Subject: Wall lamp for bedside and reading corners

We fit out small hotels and guest houses, and we keep being asked for an indoor wall lamp with a metal-look dome shade that the guest can aim. Please design one for us. We expect to sell 2,000 a year.

Guests should set the angle by hand, without tools: at least 60 degrees outward from straight down, and at least 15 degrees toward the wall. Once set, it must stay put with twice the shade's own weight acting on it. People will knock it, so a 30 N push on the rim, from any side, must not bend or break anything, even at the end of the travel.

With the shade facing down, the lamp may stand out 220 mm from the wall at most and be 170 mm high, wiring included. The shade's rim should be 120 to 150 mm across, and the part against the wall no more than 100 mm. The whole lamp should weigh under 1 kg. We want a dark satin look; visible wiring is fine if it is tidy.

It takes an E14 golf-ball bulb, 45 x 80 mm, 25 W at most, which must not stick out of the shade. Supply is 230 V through an 8.5 mm house cable, switched at the door. Rooms are dry: IP20, class I, with live parts at least 2.5 mm from earthed metal. Our walls have two fixings plumb above each other, either 50.8 mm apart (round boxes) or 60 mm (plugs). The fixing must carry four times the lamp's weight.

The lamp should cost no more than 45 euros to make, without the bulb, and new tooling no more than 5,000 euros in all. A small metalworking shop will build it. They have no press for forming sheet, and one person does the assembly.

**Design reasoning**

**1. What the brief loads**

- The worst push is 30 N on the rim. With the shade tipped out about 34 degrees, the rim's lowest point is 118 mm below the arm's axis. A sideways push there twists the arm by 30 N x 118 mm = 3.5 N m. At its farthest reach the rim is 248 mm from the wall, and a sideways push there bends the wall end with 30 N x 248 mm = 7.4 N m.
- I estimate the tilting head at 0.42 kg, with its centre 43 mm below the pivot. At 70 degrees outward it needs 0.42 x 9.81 x 0.043 x sin 70 = 0.17 N m to stay put. Twice its weight needs 0.33 N m.

**2. The bulb sets the shade**

The holder hangs under the shade's top. Sheet (1 mm), toothed washer (0.9), nut (3), holder (27 to its contact) and bulb (80) add up to 111.9 mm. The shade is 113 mm deep, so the bulb ends 1.1 mm inside. The rim is 135 mm across, and more than 30 mm of air surrounds the globe at its widest.

The steel is 1 mm thick. The shade has about 39,700 mm² of sheet, or 0.31 kg. At 1.5 mm it would gain 0.16 kg and take the lamp past 1 kg.

**3. Two arms, two clamps**

- *A ball joint on top of the shade* has no natural stop to its spin, so a guest could wind up the cord. The cord would also have to pass through or round the joint.
- *One side arm with one clamp* is simpler. Finger torque of 0.2 N m on an M5 stud gives about 0.2 / (0.2 x 0.005) = 200 N. With assumed friction of 0.2 on fibre at 3.6 mm radius and 0.08 on PTFE at 3.9 mm, one side holds 200 x 1.03 mm = 0.21 N m. That is too little.
- *A yoke with a clamp on each side* holds 0.41 N m, so I take it.

A single bolt through both arms is impossible, because the lamp holder is in its way. Each knob therefore has its own M5 stud, screwed into a boss on the shade's neck, and clamps only its own arm. The neck is not squeezed.

A fibre washer lies between boss and arm. A PTFE-faced washer lies under the knob. If someone forces the shade round without easing the knobs, the PTFE slips and the knobs turn with the shade. A wave washer keeps some drag when they are eased.

**4. Ends of travel**

A 2 mm spring pin in each boss runs in a curved slot in the arm, hidden by the knob. It stops the shade 20 degrees toward the wall and 70 degrees outward. Without it, the dome would touch the nose screw, in the yoke's back, at about 27 degrees inward.

The rim's far edge is 118 mm from the pivot, so a 30 N push puts 30 x 118 / 6.2 = 571 N on one pin. The pin shears at 1,410 N.

**5. Reach**

At the inner stop the rim comes 96 mm back from the pivot. The pivot stands 130 mm from the wall, which leaves 34 mm there and makes the projection 197.5 mm with the shade facing down. The distance is made up of backplate 33, stem 28.5, yoke strip 2.5 and yoke depth 66.

**6. Yoke and stem**

The yoke is one S355 strip, 18 x 2.5 mm. The 3.5 N m twist loads the arms, 64.5 mm apart, with 55 N up and down. Over 67 mm this twists the flat back: 3,690 / (18 x 2.5² / 3) = 98 MPa, against about 205 MPa at yield in shear. A 1.5 mm strip would reach 273 MPa and stay bent. An upward push at the outer stop, with one pin taking it all, is harder on the 2.5 mm strip: up to 30 x (114 + 67) / 37.5 = 145 MPa, which still holds.

The stem joins yoke and backplate with M10x1, the usual lamp thread, so nuts and holder are stock items. A round thread alone could turn, so a 2 mm pin keys each end of the stem, 8.2 mm off the axis. Each takes 3,540 / 8.2 = 432 N.

**7. The cord**

The M5 pivots are too thin to carry a 6 mm cord, so it runs through the stem, loops over the yoke and enters a grip on top of the shade. The hollow nose screw has a bell mouth of 20 mm radius. Nylon screws in stem and grip clamp the cord, to keep a pull off the terminals; how much they hold isn't shown and needs a pull test.

**8. Wall end**

A bracket goes on the wall first and carries the terminals. The 87 mm backplate goes over it and is held by two radial screws. One slot accepts fixings from 50.5 to 60 mm apart; the crossed slot levels the lamp by about 4.5 degrees each way.

**9. Making it**

- *Shade and backplate:* spun from DC01 discs. Press dies would use up the tooling budget, and the shop has no press; spinning needs only mandrels. It asks for one sheet thickness and holes made after forming.
- *Yoke and bracket:* laser cut, so there is no blanking tool. The yoke is rolled to a 20 mm inside radius; the bracket's ears are bent on the brake and it is zinc plated.
- *Knobs, stem, nose screw, grip:* turned from free-cutting steel, each in one piece.
- *Bosses:* milled from lead-free S235, because they are silver brazed to the neck.
- *Finish:* visible steel is blackened, the shade after brazing.
- *Bought:* holder, bulb, cord, bushes, terminal strip, insulating plate, earth parts, pins, washers, nuts and screws.

**10. Assembly**

1. Braze both bosses on one threaded rod, blacken the shade, and glue in the fibre washers.
2. Fit grip, bush, toothed washer and nut. Wire the holder, screw it on against the nut, and clamp the cord.
3. Pin the stem. Fit yoke, toothed washer and nose screw, then backplate, toothed washer, earth tag, nut and bush.
4. Spring the neck between the arms. Drive the stop pins through the slots; fit washers and knobs.
5. Thread the cord, set the loop to the longer length asked for in section 11 and clamp it.
6. Fit earth stud, insulating plate and terminal strip to the bracket; test earth, insulation and light.
7. On site: bracket, connections, lamp, cover screws, bulb.

**11. Check against the brief**

| Target | Verdict |
|---|---|
| Tilt 60 out, 15 in | met: 70 and 20 degrees |
| Set by hand | met: two knobs |
| Holds twice its weight | 0.41 against 0.33 N m; friction is assumed, to be tested |
| 30 N on the rim | pins and yoke hold by the sums above; stem threads, backplate, shade neck and screws have no sum yet and must be worked out; whole lamp to be tested |
| Projection 220 mm | met: 197.5 |
| Height 170 mm | about 149 with the loop as drawn; at least 160 with the wider bend asked for below, to be measured on a sample |
| Rim 120 to 150 mm | met: 135 |
| Wall part 100 mm | met: 87 |
| Under 1 kg | met: 0.87 kg, calculated |
| Bulb inside | by 1.1 mm on nominal sizes; the spread of spun depth, washer, nut, holder and bulb must be added up, and the shade deepened if it is more |
| 25 W bulb | heat in the closed neck isn't shown; holder, cord and shade temperatures to be measured at 25 W before release |
| Dark satin look, tidy wiring | blackened steel and one black cord; gloss to be agreed on a sample |
| Fixings 50.8 and 60 mm | 50.8 met; 60 is the slot's very end, so plugs drilled more than 0.3 mm wider won't fit: slot and strap must be lengthened |
| Four times the weight | 34 N at 130 mm pulls about 80 N on the upper screw; plugs to be tested in the customer's walls |
| Live parts 2.5 mm away | met at the terminal strip: 1.2 mm of its own nylon and the 2 mm insulating plate under it keep the clamps 1.2 + 2 = 3.2 mm from the bracket; without the plate they would miss by 1.3 mm. The fixing screws pass 0.55 mm from the clamps, so they are nylon; steel ones would miss by 1.95 mm. The backplate is 3.3 mm away. Met in the holder: 3.2 mm |
| IP20, class I | earth leads to holder, stem and bracket, toothed washers to the rest; to be tested |
| 45 euros, 5,000 tooling | not costed; spinning, laser cutting and stock lamp parts serve it; quotes and one person's hours for 2,000 lamps a year are still needed |

The cord's bend is **missed**: it turns on about 9.5 mm at the grip's mouth, tighter than three cord diameters; guests flex it there whenever they aim the lamp, and a worn cord can bare a live core. Before release the loop must be made longer than the 135 mm drawn, to give an 18 mm bend over the whole tilt. The length must be found on a sample swung from stop to stop, because at the outer stop the grip's mouth comes within 20 mm of the nose screw. Pivot height, grip's mouth, bend and half the cord then add up to at least 103 + 36 + 18 + 3 = 160 mm.

Weak spots that stay open:

- The cord runs without a liner through most of the stem and nose screw; it must get one, or the bore's inner edges must be rounded.
- The house cable enters by an 18 mm hole and has no clamp of its own; one must be added to the bracket.
- The backplate's ring bead is tight for 1.5 mm sheet and needs a careful spinner; if a trial piece cracks, its radius must grow.

design.py (build123d, millimetres) builds the pieces and their assembly, and ends with product, the parts list, where each made piece names the folder of its shop programs. Its other words: bodies: what moves as one, the first standing still; joins: how the copies of a body hold; joints: a tree, each at 0 in the pose drawn; after: joints that move first; holds_by: the pair that keeps a setting, or hand, or load; stops: copies that meet at the end of a range; cables: drawn only; order: each copy with the way it comes from, and how far; show: about six seconds of the product at work; stands: false if it is held, hung or bolted down; mounted: what a wall, door or bench holds; comes_out: pulls right out; yearly: how many are made in a year; spec: the ratings, loads, sizes and flows of such a product.

FILE: design.py
"""Wall sconce: a spun dome shade tilts in a yoke and is locked by two knurled knobs."""
import math

from build123d import *


REACH = 130  # wall to pivot
TILT = 5  # shade tipped away from the wall
TILT_IN, TILT_OUT = 20, 70  # stops toward and away from the wall, from straight down
SHADE_T, PLATE_T = 1, 1.5  # sheet of the shade and of the backplate
EDGE, DRILL_POINT = 0.3, 0.3  # broken edges; a drill's point for each mm of diameter

# Lamp thread M10x1, and the cord that runs through it
LAMP_THREAD, LAMP_PITCH, LAMP_HOLE, LAMP_BORE, RUN_OUT = 10, 1, 10.4, 7.5, 1.5
NUT_AF, NUT_T, LOCK_T = 14, 3, 0.9
CORD_D = 6  # H03V2V2-F 3G0.5, 5.3 across, under a braid
CORE_D, CORD_SQUEEZED, CORD_SCREW, CORD_SCREW_L = 2, 5, 4, 8  # an M4 nylon screw clamps each end
BUSH_BORE, BUSH_L, BUSH_D, BUSH_T = 6.5, 8, 9.5, 1
PIN_D, PIN_L, PIN_DEPTH, PIN_SHORT = 2, 8, 7, 0.2  # spring pins, which end just inside the sheet that they enter

# Shade
NECK_D, NECK_H, NECK_R = 45, 26.5, 2
SHOULDER = (52.5, 68.5)  # radius and depth where the shoulder runs into the flank
SHOULDER_R, BLEND_R, FLARE_R = 72, 3, 4
DOME_D, RIM_D, SHADE_H, BEAD_D = 119, 135, 113, 5
PIVOT_DROP = 15  # neck's top to the pivot

# Pivot
STUD, STUD_PITCH, STUD_L, STUD_PLAIN, NECK_HOLE = 5, 0.8, 11, 3.5, 5.5  # M5
BOSS_D = 10.5
STOP_R, STOP_SLOT, LUG_R = 6.2, 2.5, 2.5  # a pin in the boss's lug runs in a slot of the arm, under the knob
FRICTION_BORE, FRICTION_D, FRICTION_T, RECESS_D, RECESS = 5.2, 8.9, 1, 9.1, 0.5  # the friction washer sits in the boss's face
WASHER_D, SLIP_T, WAVE_T = 10, 0.5, 0.5  # the slip washer's PTFE lies on the arm, so that the knob turns with the shade
COLLAR_D, COLLAR_L = 17.5, 6
KNOB_D, KNOB_L, KNOB_EDGE = 21, 13.5, 0.6
KNURL_TEETH, KNURL_ROWS, KNURL_DEPTH = 36, 5, 0.3
LAND_D, LAND_H, CROWN_D, CROWN_H = 18, 1, 10, 1.2

# Yoke, stem and nose
YOKE_T, YOKE_W, YOKE_GAP, YOKE_R = 2.5, 18, 62, 20
YOKE_DEPTH = 66  # pivot to the inside of the back
PIVOT_HOLE = 5.3
STEM_D, STEM_COLLAR_D, STEM_COLLAR_L, STEM_COLLAR_R = 20, 22.5, 4, 1
STEM_SPIGOT, STEM_TAP, STEM_DRILL, STEM_SCREW_Z = 8, 11, 13, 9
KEY_R, KEY_HOLE = LAMP_HOLE / 2 + 1.5 * PIN_D, 2.2  # a pin at each end of the stem keys it to backplate and yoke
NOSE_L, NOSE_R = 12, 2
NOSE_SPIGOT, BELL_R = 12, 20  # the cord bends over a bell mouth

# Cord grip
GRIP_D, GRIP_H, GRIP_CONE, GRIP_TOP_D = 19, 20, 7.5, 10.5
GRIP_SPIGOT, GRIP_SCREW_Z = 14, 6

# Backplate
PLATE_D, PLATE_H, SEAT_D, SEAT_R, PLATE_DOME_R = 87, 33, 24, 3, 50
DOME_FOOT = (32.5, 11.5)  # radius and depth where the dome ends
BEADS = [(2, -66), (2, 92), (0.8, -118)]  # radius and turn of hollow, ring bead and valley
COVER_SCREW, COVER_HOLE, COVER_Z, COVER_ANGLE = 4, 4.8, 9, 24

# Wall bracket and what it carries
PLUG_D, PLUG_L, WALL_SCREW_L = 6, 30, 38
BRACKET_T, BRACKET_R, STRAP_L, STRAP_W, CROSS_L, CROSS_W, CORNER_R = 3, 3, 70, 30, 66, 20, 3
EAR_W, EAR_H, EAR_SPAN = 10, 16, 82.8  # the ears clear the skirt by 0.3 until the screws draw them out
FIX_PITCH, SLOT_W, SLOT_L = 60, 4.5, 14  # the upper slot reaches in to the 50.8 of a BESA box
ENTRY_HOLE, SUPPLY_D = 18, 8.5  # for the house cable, NYM 3 x 1.5
POLE_PITCH, STRIP_X, STRIP_W, STRIP_SEAT, CLAMP_X, WIRE_Z = 8, 22, 16.5, 6.4, 4.2, 3.4
STRIP_SCREW, STRIP_SCREW_L, STRIP_WASHER_T = 2.5, 12, 1
INSULATOR_L, INSULATOR_W, INSULATOR_T = 24, 18, 2  # keeps the strip's live clamps off the bracket
EARTH_STUD, EARTH_L, EARTH_X, SPRING_T = 4, 10, -22, 0.9  # M4 earth point
TAG_T, TAG_BEND, STEM_TAG_BEND, TAG_EYE_Z = 0.3, 5.5, 12.5, 6.5

# Lamp holder, E14 to IEC 60061
E14, E14_PITCH, HOLDER_D, HOLDER_H, CAP_H, CAP_THREAD = 13.9, 2.82, 28, 53, 19, 10
CONTACT_Z, POST_X, EARTH_Y, EARTH_Z = 27, 8, 11.5, 14

AXIS_Z = BEAD_D / 2 + Vector((RIM_D - BEAD_D) / 2, SHADE_H - BEAD_D / 2 - PIVOT_DROP).rotate(Axis.Z, TILT).Y  # pivot above the rim's lowest point
LAMP_CORE = LAMP_THREAD - LAMP_PITCH
CORD_TIP = CORD_SQUEEZED - LAMP_BORE / 2  # a cord screw's tip, from the middle of the bore
BOSS_X = YOKE_GAP / 2 - FRICTION_T  # seat of a friction washer
BOSS_L = BOSS_X + RECESS - NECK_D / 2
LUG_ANGLE = math.degrees(math.acos((BOSS_D / 2 - LUG_R) / STOP_R))  # where the lug's flanks leave the boss
ARM_X = YOKE_GAP / 2 + YOKE_T  # outer face of an arm
KNOB_X = ARM_X + SLIP_T + WAVE_T
STEM_L = REACH - YOKE_DEPTH - YOKE_T - PLATE_H
NOSE_Z = REACH - YOKE_DEPTH + LOCK_T
BELL_ANGLE = math.degrees(math.acos((BELL_R + LAMP_BORE / 2 - STEM_D / 2 + NOSE_R) / (BELL_R - NOSE_R)))  # where the bell runs into the round lip
EAR_ANGLE = 90 - COVER_ANGLE  # from level
STRIP_HOLES = (STRIP_X - POLE_PITCH / 2, STRIP_X + POLE_PITCH / 2)
STRIP_Z = BRACKET_T + INSULATOR_T  # wall to the strip's underside
UP = (Align.CENTER, Align.CENTER, Align.MIN)
DOWN = (Align.CENTER, Align.CENTER, Align.MAX)


def shade_line():
    """Outside of the shade, from the middle hole to the end of the rolled rim."""
    corner, root, foot = (NECK_D / 2, 0), (NECK_D / 2, NECK_H), (DOME_D / 2, SHADE_H - SHADE_T)
    with BuildLine() as line:
        Polyline((LAMP_HOLE / 2, 0), corner, root)
        shoulder = RadiusArc(root, SHOULDER, -SHOULDER_R)
        TangentArc(SHOULDER, foot, tangent=shoulder % 1)
        flange = Line(foot, ((RIM_D - BEAD_D) / 2, foot[1]))
        JernArc(flange @ 1, (1, 0), BEAD_D / 2 - SHADE_T, -245)
        for point, radius in ((corner, NECK_R), (root, BLEND_R), (foot, FLARE_R)):
            fillet(line.vertices().sort_by_distance(point)[0], radius)
    return line.wire()


def plate_line():
    """Outside of the backplate, from the middle hole to the skirt's edge."""
    seat = (SEAT_D / 2, 0)
    with BuildLine() as line:
        Line((LAMP_HOLE / 2, 0), seat)
        arc = RadiusArc(seat, DOME_FOOT, -PLATE_DOME_R)
        for radius, turn in BEADS:
            arc = JernArc(arc @ 1, arc % 1, radius, turn)
        rise = (arc % 1).Y
        rim = JernArc(arc @ 1, arc % 1, (PLATE_D / 2 - (arc @ 1).X) / (1 - rise), math.degrees(math.acos(rise)))
        Line(rim @ 1, (PLATE_D / 2, PLATE_H))
        fillet(line.vertices().sort_by_distance(seat)[0], SEAT_R)
    return line.wire()


def wall_section(line, thickness):
    """One thickness of sheet inside the line."""
    with BuildSketch() as section:
        with BuildLine():
            add(line)
            offset(amount=thickness, side=Side.LEFT)
        make_face()
    return section.sketch


def make_shade():
    outline = wall_section(shade_line(), SHADE_T)
    with BuildPart() as shade:
        with BuildSketch(Plane.XZ):
            add(outline)
        revolve(axis=Axis.Z)
        with Locations(Plane.YZ.shift_origin((0, 0, PIVOT_DROP))):
            Hole(NECK_HOLE / 2)
    return shade.part


def make_backplate():
    outline = wall_section(plate_line(), PLATE_T)
    with BuildPart() as plate:
        with BuildSketch(Plane.XZ):
            add(outline)
        revolve(axis=Axis.Z)
        with Locations(Pos(0, 0, PLATE_H - COVER_Z) * Rot(Z=-EAR_ANGLE) * Rot(Y=90)):
            Hole(COVER_HOLE / 2)
        with Locations((KEY_R, 0)):
            Hole(KEY_HOLE / 2)
    return plate.part


def eye():
    """An arm's pivot hole and the slot of its stop pin; x points to the wall."""
    play = math.degrees((STOP_SLOT - PIN_D) / 2 / STOP_R)
    with BuildLine() as path:
        CenterArc((0, 0), STOP_R, play - TILT_OUT, TILT_OUT + TILT_IN - 2 * play)
    with BuildSketch() as holes:
        Circle(PIVOT_HOLE / 2)
        SlotArc(path.edge(), STOP_SLOT)
    return holes.sketch


def make_yoke():
    holes = eye()
    x, y = (YOKE_GAP + YOKE_T) / 2, YOKE_DEPTH + YOKE_T / 2
    with BuildPart() as yoke:
        with BuildSketch():
            with BuildLine():
                FilletPolyline((-x, -YOKE_W), (-x, y), (x, y), (x, -YOKE_W), radius=YOKE_R + YOKE_T / 2)
                offset(amount=YOKE_T / 2)
            make_face()
        extrude(amount=YOKE_W / 2, both=True)
        with BuildSketch(Plane.YZ):  # round ends and their holes
            SlotCenterPoint((YOKE_DEPTH, 0), (0, 0), YOKE_W)
            add(holes, mode=Mode.SUBTRACT)
        extrude(amount=YOKE_GAP, both=True, mode=Mode.INTERSECT)
        with Locations(Plane.XZ):
            Hole(LAMP_HOLE / 2)
            with Locations((KEY_R, 0)):
                Hole(KEY_HOLE / 2)
    return yoke.part


def strap():
    """The bracket's flat middle: a plumb strap, and a level cross for the terminal strip and the earth stud."""
    with BuildSketch() as outline:
        Circle(STRAP_L / 2)
        Rectangle(STRAP_W, 2 * STRAP_L, mode=Mode.INTERSECT)
        RectangleRounded(CROSS_L, CROSS_W, CORNER_R)
    return outline.sketch


def openings():
    """The house cable's way in, and crossed slots for the wall screws."""
    with BuildSketch() as holes:
        Circle(ENTRY_HOLE / 2)
        with Locations(Pos(0, (FIX_PITCH + SLOT_W - SLOT_L) / 2) * Rot(Z=90), Pos(0, -FIX_PITCH / 2)):
            SlotOverall(SLOT_L, SLOT_W)
    return holes.sketch


def make_wall_bracket():
    x = (EAR_SPAN - BRACKET_T) / 2
    with BuildPart() as bracket:
        with BuildSketch(Plane.XZ.rotated((0, 0, EAR_ANGLE))):
            with BuildLine():
                FilletPolyline((-x, 2 * EAR_H), (-x, BRACKET_T / 2), (x, BRACKET_T / 2), (x, 2 * EAR_H), radius=BRACKET_R + BRACKET_T / 2)
                offset(amount=BRACKET_T / 2)
            make_face()
        extrude(amount=EAR_W / 2, both=True)
        with BuildSketch(Plane.YZ.rotated((0, 0, EAR_ANGLE))):  # round-cornered ears, tapped M4
            RectangleRounded(EAR_W, 2 * EAR_H, CORNER_R)
            with Locations((0, COVER_Z)):
                Circle(COVER_SCREW / 2, mode=Mode.SUBTRACT)
        extrude(amount=EAR_SPAN, both=True, mode=Mode.INTERSECT)
        extrude(strap(), amount=BRACKET_T)
        extrude(openings(), amount=BRACKET_T, mode=Mode.SUBTRACT)
        with Locations(*[(x, 0) for x in STRIP_HOLES]):  # tapped M2.5
            Hole(STRIP_SCREW / 2)
        with Locations((EARTH_X, 0)):
            Hole(EARTH_STUD / 2)
    return bracket.part


def boss_outline():
    """Round, with a lug for the stop pin on the side toward the wall."""
    with BuildSketch() as outline:
        with BuildLine():
            body = CenterArc((0, 0), BOSS_D / 2, LUG_ANGLE, 360 - 2 * LUG_ANGLE)
            lug = CenterArc((STOP_R, 0), LUG_R, -LUG_ANGLE, 2 * LUG_ANGLE)
            Line(body @ 1, lug @ 0)
            Line(lug @ 1, body @ 0)
        make_face()
    return outline.sketch


def make_pivot_boss():
    outline = boss_outline()
    with BuildPart() as boss:
        extrude(outline, amount=BOSS_L, both=True)
        with Locations(Pos(0, 0, -NECK_D / 2) * Rot(X=90)):  # saddle that fits the neck
            Hole(NECK_D / 2)
        with Locations((0, 0, BOSS_L)):
            CounterBoreHole(STUD / 2, RECESS_D / 2, RECESS)
            with Locations((STOP_R, 0)):
                Hole(PIN_D / 2, PIN_DEPTH)
    return boss.part


def make_diamond(wide, high):
    """One tooth of the knurl, standing along x on the head's core."""
    with BuildPart() as diamond:
        with BuildSketch(Plane.YZ.offset(KNOB_D / 2 - KNURL_DEPTH - 0.05)):
            Polygon((wide / 2, 0), (0, high / 2), (-wide / 2, 0), (0, -high / 2), align=None)
        extrude(amount=KNURL_DEPTH + 0.05, taper=45)
    return diamond.part


def make_knob():
    root, top = KNOB_D / 2 - KNURL_DEPTH, KNOB_L + LAND_H
    low, high = COLLAR_L + KNOB_EDGE, KNOB_L - KNOB_EDGE
    step = (high - low - 2 * KNURL_DEPTH) / (KNURL_ROWS + 1)
    diamond = make_diamond(0.97 * math.tau * root / KNURL_TEETH, 0.97 * 2 * step)
    teeth = [Pos(0, 0, low + KNURL_DEPTH + row * step) * Rot(Z=360 * (i + row / 2) / KNURL_TEETH)
             for row in range(1, KNURL_ROWS + 1) for i in range(KNURL_TEETH)]
    with BuildPart() as knob:
        with BuildSketch(Plane.XZ) as half:
            with BuildLine():
                Polyline((0, top + CROWN_H), (0, -STUD_L), (STUD / 2, -STUD_L), (STUD / 2, 0), (COLLAR_D / 2, 0), (COLLAR_D / 2, COLLAR_L),
                         (KNOB_D / 2 - KNOB_EDGE, COLLAR_L), (KNOB_D / 2, low), (root, low + KNURL_DEPTH), (root, high - KNURL_DEPTH),
                         (KNOB_D / 2, high), (KNOB_D / 2 - KNOB_EDGE, KNOB_L), (LAND_D / 2, KNOB_L), (LAND_D / 2, top), (CROWN_D / 2, top))
                TangentArc((0, top + CROWN_H), (CROWN_D / 2, top), tangent=(1, 0))
            make_face()
            for corner, size in (((STUD / 2, -STUD_L), KNOB_EDGE), ((COLLAR_D / 2, 0), EDGE), ((LAND_D / 2, top), KNOB_EDGE)):
                chamfer(half.vertices().sort_by_distance(corner)[0], size)
        revolve(axis=Axis.Z)
        with Locations(*teeth):
            add(diamond)
    return knob.part


def make_stem():
    with BuildPart() as stem:
        Cylinder(STEM_COLLAR_D / 2, STEM_COLLAR_L, align=UP)
        fillet(stem.edges().sort_by(Axis.Z)[-1], STEM_COLLAR_R)
        Cylinder(STEM_D / 2, STEM_L, align=UP)
        chamfer([stem.edges().filter_by(GeomType.CIRCLE).sort_by(Axis.Z)[i] for i in (0, -1)], EDGE)
        Cylinder(LAMP_THREAD / 2, STEM_SPIGOT, align=DOWN)  # M10x1
        chamfer(stem.edges().sort_by(Axis.Z)[0], LAMP_PITCH / 2)
        with Locations((0, 0, STEM_L)):
            CounterBoreHole(LAMP_BORE / 2, LAMP_THREAD / 2, STEM_TAP)  # M10x1
            Hole(LAMP_CORE / 2, STEM_DRILL)
        with Locations(Pos(KEY_R, 0, STEM_L), Pos(KEY_R, 0, 0) * Rot(X=180)):
            Hole(PIN_D / 2, PIN_DEPTH)
        with Locations(Pos(0, 0, STEM_SCREW_Z) * Rot(X=90)):  # tapped for the cord screw, underneath
            Cylinder(CORD_SCREW / 2, STEM_D, align=UP, mode=Mode.SUBTRACT)
    return stem.part


def make_nose_screw():
    r = STEM_D / 2
    with BuildPart() as nose:
        with BuildSketch(Plane.XZ) as half:
            with BuildLine():
                lip = CenterArc((r - NOSE_R, NOSE_L - NOSE_R), NOSE_R, 0, 180 - BELL_ANGLE)
                bell = JernArc(lip @ 1, lip % 1, BELL_R, BELL_ANGLE)
                Polyline(bell @ 1, (LAMP_BORE / 2, -NOSE_SPIGOT), (LAMP_THREAD / 2, -NOSE_SPIGOT), (LAMP_THREAD / 2, 0), (r, 0), lip @ 0)
            make_face()
            for corner, size in (((LAMP_THREAD / 2, -NOSE_SPIGOT), LAMP_PITCH / 2), ((r, 0), EDGE)):
                chamfer(half.vertices().sort_by_distance(corner)[0], size)
        revolve(axis=Axis.Z)
    return nose.part


def make_cord_grip():
    with BuildPart() as grip:
        Cylinder(GRIP_D / 2, GRIP_H - GRIP_CONE, align=UP)
        chamfer(grip.edges().sort_by(Axis.Z)[0], EDGE)
        with Locations((0, 0, GRIP_H)):
            Cone(GRIP_D / 2, GRIP_TOP_D / 2, GRIP_CONE, align=DOWN)
        Cylinder(LAMP_THREAD / 2, GRIP_SPIGOT, align=DOWN)  # M10x1
        chamfer(grip.edges().sort_by(Axis.Z)[0], LAMP_PITCH / 2)
        Hole(LAMP_BORE / 2)
        with Locations(Pos(0, 0, GRIP_SCREW_Z) * Rot(X=90)):  # tapped for the cord screw, toward the wall
            Cylinder(CORD_SCREW / 2, GRIP_D, align=UP, mode=Mode.SUBTRACT)
    return grip.part


# Bought parts
def revolved(*points):
    with BuildPart() as part:
        with BuildSketch(Plane.XZ):
            Polygon(*points, align=None)
        revolve(axis=Axis.Z)
    return part.part


def make_ring(bore, outside, length):
    return revolved((bore / 2, 0), (outside / 2, 0), (outside / 2, length), (bore / 2, length))


def make_nut(d, across_flats, height):
    with BuildPart() as nut:
        with BuildSketch():
            RegularPolygon(across_flats / 2, 6, major_radius=False)
            Circle(d / 2, mode=Mode.SUBTRACT)
        extrude(amount=height)
    return nut.part


def make_toothed_washer():
    with BuildPart() as washer:
        add(make_ring(10.5, 18, LOCK_T))
        with PolarLocations(9, 9):
            Box(3.5, 2.5, 3 * LOCK_T, mode=Mode.SUBTRACT)
    return washer.part


def make_earth_stud():
    return revolved((0, 0), (EARTH_STUD / 2, 0), (EARTH_STUD / 2, EARTH_L), (0, EARTH_L))


def make_earth_tag(bore, outside, bend):
    with BuildPart() as tag:
        add(make_ring(bore, outside, TAG_T))
        with Locations((bend, 0, 0)):
            Box(bend - bore / 2, 3.5, TAG_T, align=(Align.MAX, Align.CENTER, Align.MIN))
            Box(TAG_T, 3.5, TAG_EYE_Z + 2, align=UP)
        with Locations(Pos(bend, 0, TAG_EYE_Z) * Rot(Y=90)):
            Hole(0.8)
    return tag.part


def make_spring_pin():
    """ISO 8752, from its outer end down into its hole."""
    with BuildPart() as pin:
        Cylinder(PIN_D / 2, PIN_L, align=DOWN)
        Hole(PIN_D / 2 - 0.4)
        Box(0.3, PIN_D, PIN_L, align=(Align.CENTER, Align.MAX, Align.MAX), mode=Mode.SUBTRACT)
    return pin.part


def make_pan_screw(d, length, head_d, head_h):
    """ISO 7045 and ISO 7049, with a cross recess."""
    with BuildPart() as screw:
        Cylinder(head_d / 2, head_h, align=UP)
        fillet(screw.edges().sort_by(Axis.Z)[-1], head_h / 2)
        Cylinder(d / 2, length, align=DOWN)
        with Locations(Pos(0, 0, head_h), Pos(0, 0, head_h) * Rot(Z=90)):
            Box(d, d / 5, head_h, mode=Mode.SUBTRACT)
    return screw.part


def make_cover_screw():
    """ISO 7380 M4 x 6."""
    with BuildPart() as screw:
        with BuildSketch(Plane.XZ):
            with BuildLine():
                Polyline((1.6, 2.2), (0, 2.2), (0, -6), (COVER_SCREW / 2, -6), (COVER_SCREW / 2, 0), (3.8, 0), (3.8, 0.3))
                RadiusArc((1.6, 2.2), (3.8, 0.3), 4.4)
            make_face()
        revolve(axis=Axis.Z)
        with BuildSketch(Plane.XY.offset(2.2)):
            RegularPolygon(1.25, 6, major_radius=False)
        extrude(amount=-1.4, mode=Mode.SUBTRACT)
    return screw.part


def make_cord_bush():
    return revolved((BUSH_BORE / 2, -BUSH_L), (LAMP_BORE / 2, -BUSH_L), (LAMP_BORE / 2, 0), (BUSH_D / 2, 0), (BUSH_D / 2, BUSH_T),
                    (LAMP_BORE / 2, BUSH_T), (BUSH_BORE / 2, 0))


def make_cord_screw():
    """Screwed in until it dents the cord; z = 0 is the middle of the bore."""
    with BuildPart() as screw:
        with Locations((0, 0, CORD_TIP)):
            Cylinder(CORD_SCREW / 2, CORD_SCREW_L, align=UP)
        with Locations((0, 0, CORD_TIP + CORD_SCREW_L)):
            Box(0.6, CORD_SCREW, 1.4, align=DOWN, mode=Mode.SUBTRACT)
    return screw.part


def make_holder_cap():
    r = HOLDER_D / 2
    with BuildPart() as cap:
        add(revolved((LAMP_THREAD / 2, 0), (7, 0), (7, 9), (r, 12), (r, CAP_H), (r - 0.8, CAP_H), (r - 0.8, 12.5), (7, CAP_THREAD), (LAMP_THREAD / 2, CAP_THREAD)))
        with Locations((0, EARTH_Y, EARTH_Z)):  # earth terminal
            Box(4, 4, 4)
    return cap.part


def make_holder_body():
    r, well, floor = HOLDER_D / 2, E14 / 2 + 0.5, CONTACT_Z - 1.5
    with BuildPart() as body:
        add(revolved((0, CAP_H), (r, CAP_H), (r, HOLDER_H), (10, HOLDER_H), (10, HOLDER_H - 5), (well, HOLDER_H - 5), (well, floor), (0, floor)))
        with Locations((POST_X, 0, CAP_H), (-POST_X, 0, CAP_H)):
            Cylinder(2, 4, align=UP, mode=Mode.SUBTRACT)
    return body.part


def make_holder_contacts():
    with BuildPart() as contacts:
        with Locations((0, 0, CONTACT_Z + 3)):  # screw shell
            add(make_ring(E14, E14 + 1, 16))
        with Locations((0, 0, CONTACT_Z)):  # centre contact
            Cylinder(3.5, 1.5, align=DOWN)
        with Locations((POST_X, 0, CAP_H - 1), (-POST_X, 0, CAP_H - 1)):  # terminals
            add(make_ring(CORE_D, 4, 5))
    return contacts.part

def make_bulb_cap():
    return revolved((0, 0), (2, 0), (5.5, 4), (E14 / 2, 6), (E14 / 2, 21), (0, 21))


def make_bulb_globe():
    """G45, 80 long."""
    with BuildPart() as globe:
        with BuildSketch(Plane.XZ):
            with BuildLine():
                ball = CenterArc((0, 57.5), 22.5, -35, 125)
                Polyline(ball @ 1, (0, 21), (8.7, 21), (8.7, 25), ball @ 0)
            make_face()
        revolve(axis=Axis.Z)
    return globe.part

def make_strip_clamps():
    with BuildPart() as clamps:
        with GridLocations(1, POLE_PITCH, 1, 3):
            with Locations((CLAMP_X, 0, WIRE_Z), (-CLAMP_X, 0, WIRE_Z)):
                Cylinder(1.6, 8, align=UP)
            with Locations(Pos(0, 0, WIRE_Z) * Rot(Y=90)):
                Cylinder(2.2, STRIP_W - 4)
                Cylinder(1.4, STRIP_W, mode=Mode.SUBTRACT)
    return clamps.part


def make_strip_housing():
    with BuildPart() as housing:
        Box(5, 2 * POLE_PITCH, 2.5, align=UP)
        with GridLocations(1, POLE_PITCH, 1, 3):
            Box(STRIP_W, POLE_PITCH - 1, STRIP_SEAT, align=UP)
            with Locations((CLAMP_X, 0), (-CLAMP_X, 0)):
                Cylinder(3, 13, align=UP)
            with Locations((CLAMP_X, 0, WIRE_Z), (-CLAMP_X, 0, WIRE_Z)):
                Cylinder(1.6, 13, align=UP, mode=Mode.SUBTRACT)
            with Locations(Pos(0, 0, WIRE_Z) * Rot(Y=90)):
                Cylinder(2.2, STRIP_W, mode=Mode.SUBTRACT)
        with GridLocations(1, POLE_PITCH, 1, 2):
            Hole(1.35)
    return housing.part


def make_insulating_plate():
    with BuildPart() as plate:
        Box(INSULATOR_L, INSULATOR_W, INSULATOR_T, align=UP)
        with GridLocations(POLE_PITCH, 1, 2, 1):
            Hole(1.35)
    return plate.part


# Places: z points out of the wall, into the backplate, out of the shade's mouth, and outward along the pivot
WALL = Pos(0, 0, AXIS_Z) * Rot(X=90)
STEM = WALL * Pos(0, 0, PLATE_H)
PLATE = STEM * Rot(X=180)
NOSE = WALL * Pos(0, 0, NOSE_Z)
PIVOT = Pos(0, -REACH, AXIS_Z)
HEAD = PIVOT * Rot(X=180 - TILT) * Pos(0, 0, -PIVOT_DROP)
SIDES = [PIVOT * Rot(X=-TILT) * Rot(Y=a) * Rot(Z=90) for a in (90, -90)]
GRIP = HEAD * Rot(Y=180)
HOLDER = HEAD * Pos(0, 0, SHADE_T + LOCK_T + NUT_T)  # jammed against the nut, so that it can't turn with the bulb
BULB = HOLDER * Pos(0, 0, CONTACT_Z)
STEM_TAG = PLATE * Pos(0, 0, PLATE_T + LOCK_T) * Rot(Z=180)
TAG = WALL * Pos(EARTH_X, 0, BRACKET_T) * Rot(Z=-90)
STRIP = WALL * Pos(STRIP_X, 0, STRIP_Z) * Rot(Z=90)
FIXINGS = [WALL * Pos(0, y, 0) for y in (FIX_PITCH / 2, -FIX_PITCH / 2)]
COVERS = [WALL * Rot(Z=EAR_ANGLE + a) * Pos(PLATE_D / 2, 0, COVER_Z) * Rot(Y=90) for a in (0, 180)]
PINS = [PLATE * Pos(KEY_R, 0, PLATE_T - PIN_SHORT), STEM * Pos(KEY_R, 0, STEM_L + YOKE_T - PIN_SHORT),  # two keys, then two stops
        *[side * Pos(STOP_R, 0, ARM_X - PIN_SHORT) for side in SIDES]]
CLAMPS = [STEM * Pos(0, 0, STEM_SCREW_Z) * Rot(X=90), GRIP * Pos(0, 0, GRIP_SCREW_Z) * Rot(X=90)]
BUSHES = [PLATE * Pos(0, 0, STEM_SPIGOT), GRIP * Pos(0, 0, GRIP_H)]


def at(place, x, y, z):
    return list((place * Pos(x, y, z)).position)


def way(place, x, y, z):
    return list((Vector(at(place, x, y, z)) - place.position).normalized())


def via(body, place, point, direction):
    """A cable's point and direction, given in the coordinates of a place."""
    return [body, at(place, *point), way(place, *direction)]


def thread(male, d, pitch, start, end):
    return {"male": male, "d": d, "pitch": pitch, "from": [0, 0, start], "to": [0, 0, end]}


def lamp_thread(start, end):
    return thread(False, LAMP_THREAD, LAMP_PITCH, start, end)


def spigot_thread(length):
    return thread(True, LAMP_THREAD, LAMP_PITCH, -length, -RUN_OUT)


def made(folder, material, finish="blackened steel", **more):
    return {"folder": folder, "material": material, "finish": finish, **more}


def bought(name, material, finish, grams, *threads):
    return {"bought": name, "material": material, "finish": finish, "grams": grams, "threads": list(threads)}


def put(copies, side, travel):
    return {"put": copies.split(", "), "from": side, "travel": travel}


def core(finish, *through):
    return {"d": CORE_D, "finish": finish, "through": list(through)}


def strip_lead(pole, side):
    """Out of a clamp of the terminal strip."""
    return [via("frame", STRIP, (side * x, pole * POLE_PITCH, WIRE_Z), (side, 0, 0)) for x in (CLAMP_X, STRIP_W / 2 + 2)]


def spare_loop(lane):
    """Slack inside the skirt, so that the lamp can be connected before it is put on its bracket."""
    return [via("frame", WALL * Rot(Z=angle), (25 - 2.2 * lane, 0, 15), (0, 1, 0)) for angle in (85, 150, 215)]


TURNING_STEEL = "free-cutting steel 11SMnPb30"
HOLDER_NAME = "lamp holder E14, porcelain, steel cap with M10x1 entry and earth terminal, 250 V, 2 A"
BULB_NAME = "golf-ball LED bulb E14, 45 x 80, 230 V, 4.9 W, 470 lm"
STRIP_NAME = "screw terminal strip, 3-way, 8 mm pitch, 450 V, 6 A"
FRONT, BACK, RIGHT, LEFT = [0, -1, 0], [0, 1, 0], [1, 0, 0], [-1, 0, 0]
MOUTH, TOP = way(HEAD, 0, 0, 1), way(GRIP, 0, 0, 1)
TILT_RANGE = [-TILT_IN - TILT, TILT_OUT - TILT]
KNOB_RANGE = [0, 360 * (STUD_L - (KNOB_X - BOSS_X)) / STUD_PITCH]  # until the stud leaves its boss
EASED = {"right knob": 180, "left knob": 180}
CORES = {  # pole of the terminal strip, and terminal in the holder; earth is green and yellow
    "brown plastic": (-1, (POST_X, 0, CAP_H)),
    "green plastic": (0, (0, EARTH_Y - 2, EARTH_Z)),
    "blue plastic": (1, (-POST_X, 0, CAP_H))}
CORD = [
    via("frame", BUSHES[0], (0, 0, BUSH_T + 2), (0, 0, -1)),
    via("frame", NOSE, (0, 0, 2), (0, 0, 1)),
    via("frame", PIVOT, (-1.5, 44, -1.5), (-4, -20, -3)),
    via("frame", PIVOT, (-16, 25.5, 3), (-7, -3, 4)),
    via("frame", PIVOT, (-30, 20, 12.5), (-8, -3, 7)),
    via("frame", PIVOT, (-35, 7, 33), (4, -7, 7)),
    via("frame", PIVOT, (-29.5, 1.5, 38.5), (8, -5, 5)),
    via("head", GRIP, (9.5, 5, GRIP_H + 7), (-9, -3, 1)),
    via("head", GRIP, (0, 0, GRIP_H - 2.5), (0, 0, -1)),
    via("head", HOLDER, (0, 0, CAP_THREAD + 1), (0, 0, 1))]
SUPPLY = [via("frame", WALL, (0, 0, z), (0, 0, -1)) for z in (BRACKET_T + 2, -20)]

if __name__ == "__main__":
    boss, knob, nut, lock = make_pivot_boss(), make_knob(), make_nut(LAMP_THREAD, NUT_AF, NUT_T), make_toothed_washer()
    assembly = Compound(children=[
        WALL * make_wall_bracket(),  # Wall bracket-1
        *[place * Pos(0, 0, -PLUG_L) * make_ring(3.2, PLUG_D, PLUG_L) for place in FIXINGS],  # Wall plug
        *[place * Pos(0, 0, BRACKET_T) * make_pan_screw(4.2, WALL_SCREW_L, 8, 3.1) for place in FIXINGS],  # Wall screw
        WALL * Pos(STRIP_X, 0, BRACKET_T) * make_insulating_plate(),  # Insulating plate-1
        STRIP * make_strip_housing(),  # Terminal strip housing-1
        STRIP * make_strip_clamps(),  # Terminal strip clamps-1
        *[WALL * Pos(x, 0, STRIP_Z + STRIP_SEAT) * make_ring(2.7, 5, STRIP_WASHER_T) for x in STRIP_HOLES],  # Strip washer
        *[WALL * Pos(x, 0, STRIP_Z + STRIP_SEAT + STRIP_WASHER_T) * make_pan_screw(STRIP_SCREW, STRIP_SCREW_L, 5, 2.1) for x in STRIP_HOLES],  # Strip screw
        WALL * Pos(EARTH_X, 0, 0) * make_earth_stud(),  # Earth stud-1
        TAG * make_earth_tag(4.3, 7, TAG_BEND),  # Earth tag-1
        TAG * Pos(0, 0, TAG_T) * make_ring(4.1, 7.6, SPRING_T),  # Earth washer-1
        TAG * Pos(0, 0, TAG_T + SPRING_T) * make_nut(EARTH_STUD, 7, 3.2),  # Earth nut-1
        PLATE * make_backplate(),  # Backplate-1
        *[place * make_cover_screw() for place in COVERS],  # Cover screw
        STEM * make_stem(),  # Stem-1
        PIVOT * make_yoke(),  # Yoke-1
        NOSE * make_nose_screw(),  # Nose screw-1
        NOSE * Pos(0, 0, -LOCK_T) * lock,  # Toothed washer-1
        PLATE * Pos(0, 0, PLATE_T) * lock,  # Toothed washer-2
        STEM_TAG * make_earth_tag(10.5, 18, STEM_TAG_BEND),  # Stem earth tag-1
        STEM_TAG * Pos(0, 0, TAG_T) * nut,  # Thin nut-1
        *[place * make_spring_pin() for place in PINS],  # Spring pin
        *[place * make_cord_screw() for place in CLAMPS],  # Cord screw
        *[place * make_cord_bush() for place in BUSHES],  # Cord bush
        HEAD * make_shade(),  # Shade-1
        *[side * Pos(0, 0, NECK_D / 2) * boss for side in SIDES],  # Pivot boss
        *[side * Pos(0, 0, BOSS_X) * make_ring(FRICTION_BORE, FRICTION_D, FRICTION_T) for side in SIDES],  # Friction washer
        *[side * Pos(0, 0, ARM_X) * make_ring(PIVOT_HOLE, WASHER_D, SLIP_T) for side in SIDES],  # Slip washer
        *[side * Pos(0, 0, ARM_X + SLIP_T) * make_ring(PIVOT_HOLE, WASHER_D, WAVE_T) for side in SIDES],  # Wave washer
        *[side * Pos(0, 0, KNOB_X) * knob for side in SIDES],  # Knob
        GRIP * make_cord_grip(),  # Cord grip-1
        HEAD * Pos(0, 0, SHADE_T) * lock,  # Toothed washer-3
        HEAD * Pos(0, 0, SHADE_T + LOCK_T) * nut,  # Thin nut-2
        HOLDER * make_holder_cap(),  # Lamp holder cap-1
        HOLDER * make_holder_body(),  # Lamp holder body-1
        HOLDER * make_holder_contacts(),  # Lamp holder contacts-1
        BULB * make_bulb_cap(),  # Bulb cap-1
        BULB * make_bulb_globe(),  # Bulb globe-1
    ])

product = {
    "name": "Wall sconce with tilting dome shade",
    "yearly": 2000,
    "pieces": {
        "Shade": made("shade", "steel DC01"),
        "Backplate": made("backplate", "steel DC01"),
        "Yoke": made("yoke", "structural steel S355"),
        "Wall bracket": made("wall_bracket", "steel DC01", "zinc steel"),
        "Pivot boss": made("pivot_boss", "mild steel S235", threads=[thread(False, STUD, STUD_PITCH, 0, BOSS_L - RECESS)]),
        "Knob": made("knob", TURNING_STEEL, threads=[thread(True, STUD, STUD_PITCH, -STUD_L, -STUD_PLAIN)]),
        "Stem": made("stem", TURNING_STEEL, threads=[spigot_thread(STEM_SPIGOT), lamp_thread(STEM_L, STEM_L - STEM_TAP)]),
        "Nose screw": made("nose_screw", TURNING_STEEL, threads=[spigot_thread(NOSE_SPIGOT)]),
        "Cord grip": made("cord_grip", TURNING_STEEL, threads=[spigot_thread(GRIP_SPIGOT)]),
        "Thin nut": bought("thin panel nut M10x1, hexagon 14, 3 thick, brass", "brass", "nickel", 2.5, lamp_thread(0, NUT_T)),
        "Toothed washer": bought("toothed lock washer DIN 6797 A 10.5", "spring steel", "zinc steel", 0.9),
        "Spring pin": bought("slotted spring pin ISO 8752 2 x 8, heavy duty, 2.82 kN", "spring steel", "oiled spring steel", 0.12),
        "Stem earth tag": bought("earth solder tag M10, tail bent up 90 deg", "brass, tinned", "tinned", 0.55),
        "Earth stud": {"bought": "STUD M4x10"},
        "Earth tag": bought("earth solder tag M4, tail bent up 90 deg", "brass, tinned", "tinned", 0.15),
        "Earth washer": bought("spring lock washer DIN 127 B 4", "spring steel", "zinc steel", 0.2),
        "Earth nut": {"bought": "ISO4032 M4"},
        "Friction washer": bought("vulcanised fibre washer DIN 7603 A 5 x 9 x 1", "vulcanised fibre", "black", 0.1),
        "Slip washer": bought("steel-backed thrust washer, PTFE faced, 5.3 x 10 x 0.5", "steel, ptfe faced", "blackened steel", 0.2),
        "Wave washer": {"bought": "DIN137 M5", "finish": "blackened steel"},
        "Cover screw": {"bought": "ISO7380 M4x6", "finish": "blackened steel"},
        "Insulating plate": bought("nylon insulating plate 24 x 18 x 2, with two 2.7 holes", "pa66", "white nylon", 1),
        "Strip screw": bought("nylon pan head screw M2.5 x 12, cross recess", "pa66", "white nylon", 0.1,
                              thread(True, STRIP_SCREW, 0.45, -STRIP_SCREW_L, 0)),
        "Strip washer": bought("plastic washer M2.5, 2.7 x 5 x 1, nylon", "pa66", "white nylon", 0.02),
        "Wall screw": {"bought": f"TAPPING 4.2x{WALL_SCREW_L}"},
        "Wall plug": bought("nylon wall plug 6 x 30", "pa6", "grey plastic", 0.6),
        "Cord bush": bought("ribbed push-in nylon cord bush for M10x1 lamp tube, 6.5 mm bore", "pa6", "black plastic", 0.3),
        "Cord screw": bought("slotted nylon grub screw M4 x 8, flat point", "pa66", "black plastic", 0.1,
                             thread(True, CORD_SCREW, 0.7, CORD_TIP, CORD_TIP + CORD_SCREW_L)),
        "Terminal strip housing": bought(STRIP_NAME, "pa6", "white plastic", 2.6),
        "Terminal strip clamps": bought(STRIP_NAME, "brass", "brass", 4),
        "Lamp holder cap": bought(HOLDER_NAME, "zinc steel", "zinc steel", 10, lamp_thread(0, CAP_THREAD)),
        "Lamp holder body": bought(HOLDER_NAME, "porcelain", "white", 32),
        "Lamp holder contacts": bought(HOLDER_NAME, "brass", "brass", 4, thread(False, E14, E14_PITCH, CONTACT_Z + 19, CONTACT_Z + 3)),
        "Bulb cap": bought(BULB_NAME, "brass, nickel-plated", "nickel", 3, thread(True, E14, E14_PITCH, 6, 19)),
        "Bulb globe": bought(BULB_NAME, "pc", "opal white", 18),
    },
    "bodies": {
        "frame": ["Wall bracket-1"],
        "head": ["Shade-1", "Pivot boss-1", "Pivot boss-2", "Friction washer-1", "Friction washer-2", "Spring pin-3", "Spring pin-4",
                 "Cord grip-1", "Cord bush-2", "Cord screw-2", "Toothed washer-3", "Thin nut-2",
                 "Lamp holder cap-1", "Lamp holder body-1", "Lamp holder contacts-1", "Bulb cap-1", "Bulb globe-1"],
        "right knob": ["Knob-1"],
        "left knob": ["Knob-2"],
    },
    "joins": [
        ["Pivot boss-1", "Shade-1", "solder"], ["Pivot boss-2", "Shade-1", "solder"],  # silver brazed by torch, both on one threaded rod
        ["Friction washer-1", "Pivot boss-1", "glue"], ["Friction washer-2", "Pivot boss-2", "glue"],  # a spot keeps each in its recess
        ["Spring pin-1", "Stem-1", "press"], ["Spring pin-2", "Stem-1", "press"],
        ["Spring pin-3", "Pivot boss-1", "press"], ["Spring pin-4", "Pivot boss-2", "press"],
        ["Earth stud-1", "Wall bracket-1", "press"],
        ["Cord bush-1", "Stem-1", "press"], ["Cord bush-2", "Cord grip-1", "press"],
        ["Bulb globe-1", "Bulb cap-1", "glue"],  # cemented by the bulb's maker
    ],
    "joints": [
        {"name": "tilt", "type": "hinge", "on": "frame", "moves": "head", "at": at(PIVOT, 0, 0, 0), "axis": LEFT,
         "range": TILT_RANGE, "after": EASED, "holds_by": ["Friction washer-1", "Yoke-1"]},  # each knob clamps its own arm alike
        {"name": "right knob", "type": "screw", "on": "head", "moves": "right knob", "at": at(PIVOT, KNOB_X, 0, 0), "axis": RIGHT,
         "pitch": STUD_PITCH, "range": KNOB_RANGE, "comes_out": True},
        {"name": "left knob", "type": "screw", "on": "head", "moves": "left knob", "at": at(PIVOT, -KNOB_X, 0, 0), "axis": LEFT,
         "pitch": STUD_PITCH, "range": KNOB_RANGE, "comes_out": True},
    ],
    "stops": [{"joint": "tilt", "at": angle, "between": ["Spring pin-3", "Yoke-1"]} for angle in TILT_RANGE],
    "cables": [
        {"d": CORD_D, "finish": "black fabric", "through": CORD},
        # the cord's live, earth and neutral cores, from the terminal strip through the sheath to the holder, where they wear heat sleeves
        *[core(finish, *strip_lead(pole, 1), *spare_loop(pole), via("frame", WALL, (0, -9, 14), (0, 1, 0)), *CORD,
               via("head", HOLDER, terminal, (0, 0, 1) if pole else (0, 1, 0)))
          for finish, (pole, terminal) in CORES.items()],
        # the house cable, from the room's switch and the 6 A breaker of the lighting circuit
        {"d": SUPPLY_D, "finish": "grey plastic", "through": SUPPLY},
        *[core(finish, *strip_lead(pole, -1), via("frame", WALL, (12 - 2 * pole, -15 + 2.2 * pole, 9), (-1, 0, 0.2)),
               via("frame", WALL, (3, -5, 10), (-1, 2, 0)), *SUPPLY)
          for finish, (pole, _) in CORES.items()],
        # earth of the bracket
        core("green plastic", *strip_lead(0, -1), via("frame", WALL, (0, -20, 11), (-1, 0, 0)),
             via("frame", TAG, (TAG_BEND, 0, TAG_EYE_Z), (-1, 0, 0))),
        # earth of the stem, and through its toothed washers of backplate and yoke
        core("green plastic", *strip_lead(0, 1), *spare_loop(-2)[:2], via("frame", STEM_TAG, (STEM_TAG_BEND, 0, TAG_EYE_Z), (-1, 0, 0))),
    ],
    "order": [  # the cord is threaded, connected and gripped as the pieces go on
        {"group": "head", "steps": [
            {"put": ["Shade-1"]},
            put("Pivot boss-1", RIGHT, 10),
            put("Pivot boss-2", LEFT, 10),
            put("Friction washer-1", RIGHT, 5),
            put("Friction washer-2", LEFT, 5),
            put("Cord grip-1", TOP, 20),
            put("Cord bush-2", TOP, 15),
            put("Toothed washer-3", MOUTH, 130),
            put("Thin nut-2", MOUTH, 130),
            put("Lamp holder cap-1, Lamp holder body-1, Lamp holder contacts-1", MOUTH, 130),
            put("Cord screw-2", way(CLAMPS[1], 0, 0, 1), 10)]},
        {"group": "lamp", "steps": [
            {"put": ["Stem-1"]},
            put("Spring pin-1", BACK, 15),
            put("Spring pin-2", FRONT, 10),
            put("Yoke-1", FRONT, 10),
            put("Toothed washer-1", FRONT, 80),
            put("Nose screw-1", FRONT, 90),
            put("Backplate-1", BACK, 15),
            put("Toothed washer-2", BACK, 40),
            put("Stem earth tag-1", BACK, 40),
            put("Thin nut-1", BACK, 40),
            put("Cord bush-1", BACK, 40),
            put("@head", FRONT, 80),
            put("Spring pin-3", RIGHT, 10),
            put("Spring pin-4", LEFT, 10),
            put("Slip washer-1", RIGHT, 10),
            put("Slip washer-2", LEFT, 10),
            put("Wave washer-1", RIGHT, 10),
            put("Wave washer-2", LEFT, 10),
            put("Knob-1", RIGHT, 15),
            put("Knob-2", LEFT, 15),
            put("Cord screw-1", way(CLAMPS[0], 0, 0, 1), 10)]},
        {"group": "bracket", "steps": [
            {"put": ["Wall bracket-1"]},
            put("Earth stud-1", BACK, 15),
            *[put(copy, FRONT, 15) for copy in ("Earth tag-1", "Earth washer-1", "Earth nut-1")],
            put("Insulating plate-1", FRONT, 20),
            put("Terminal strip housing-1, Terminal strip clamps-1", FRONT, 20),
            put("Strip washer-1, Strip washer-2", FRONT, 20),
            put("Strip screw-1, Strip screw-2", FRONT, 20)]},
        {"put": ["Wall plug-1", "Wall plug-2"]},
        put("@bracket", FRONT, 30),
        put("Wall screw-1, Wall screw-2", FRONT, 45),
        put("@lamp", FRONT, 40),
        put("Cover screw-1", way(COVERS[0], 0, 0, 1), 10),
        put("Cover screw-2", way(COVERS[1], 0, 0, 1), 10),
        put("Bulb cap-1, Bulb globe-1", MOUTH, 100),
    ],
    "show": [
        {"light": True, "seconds": 0.6},
        {"move": EASED, "seconds": 0.8},
        {"move": {"tilt": TILT_RANGE[1]}, "seconds": 1.4},
        {"move": {"tilt": TILT_RANGE[0]}, "seconds": 1.6},
        {"move": {"tilt": 30}, "seconds": 1},
        {"move": {"right knob": 0, "left knob": 0}, "seconds": 0.8},
    ],
    "stands": False,
    "mounted": ["Wall bracket-1"],  # the wall holds the two plugs, and their screws hold the bracket
    "spec": {"volts": 230, "watts": 25, "ip": 20, "size": [135, None, 150], "grams": 870,
             "loads": [*[{"on": "Yoke-1", "newtons": newtons, "way": [0, 0, -1], "at": at(PIVOT, YOKE_GAP / 2, 0, 0)}
                         for newtons in (35, 100)],  # four times the lamp's weight, and a hand's pull
                       {"on": "Shade-1", "newtons": 30, "way": LEFT, "at": at(HEAD, RIM_D / 2, 0, SHADE_H - BEAD_D / 2)},  # a push on the rim
                       {"joint": "tilt", "newtons": 30}]},  # and against the stops
}
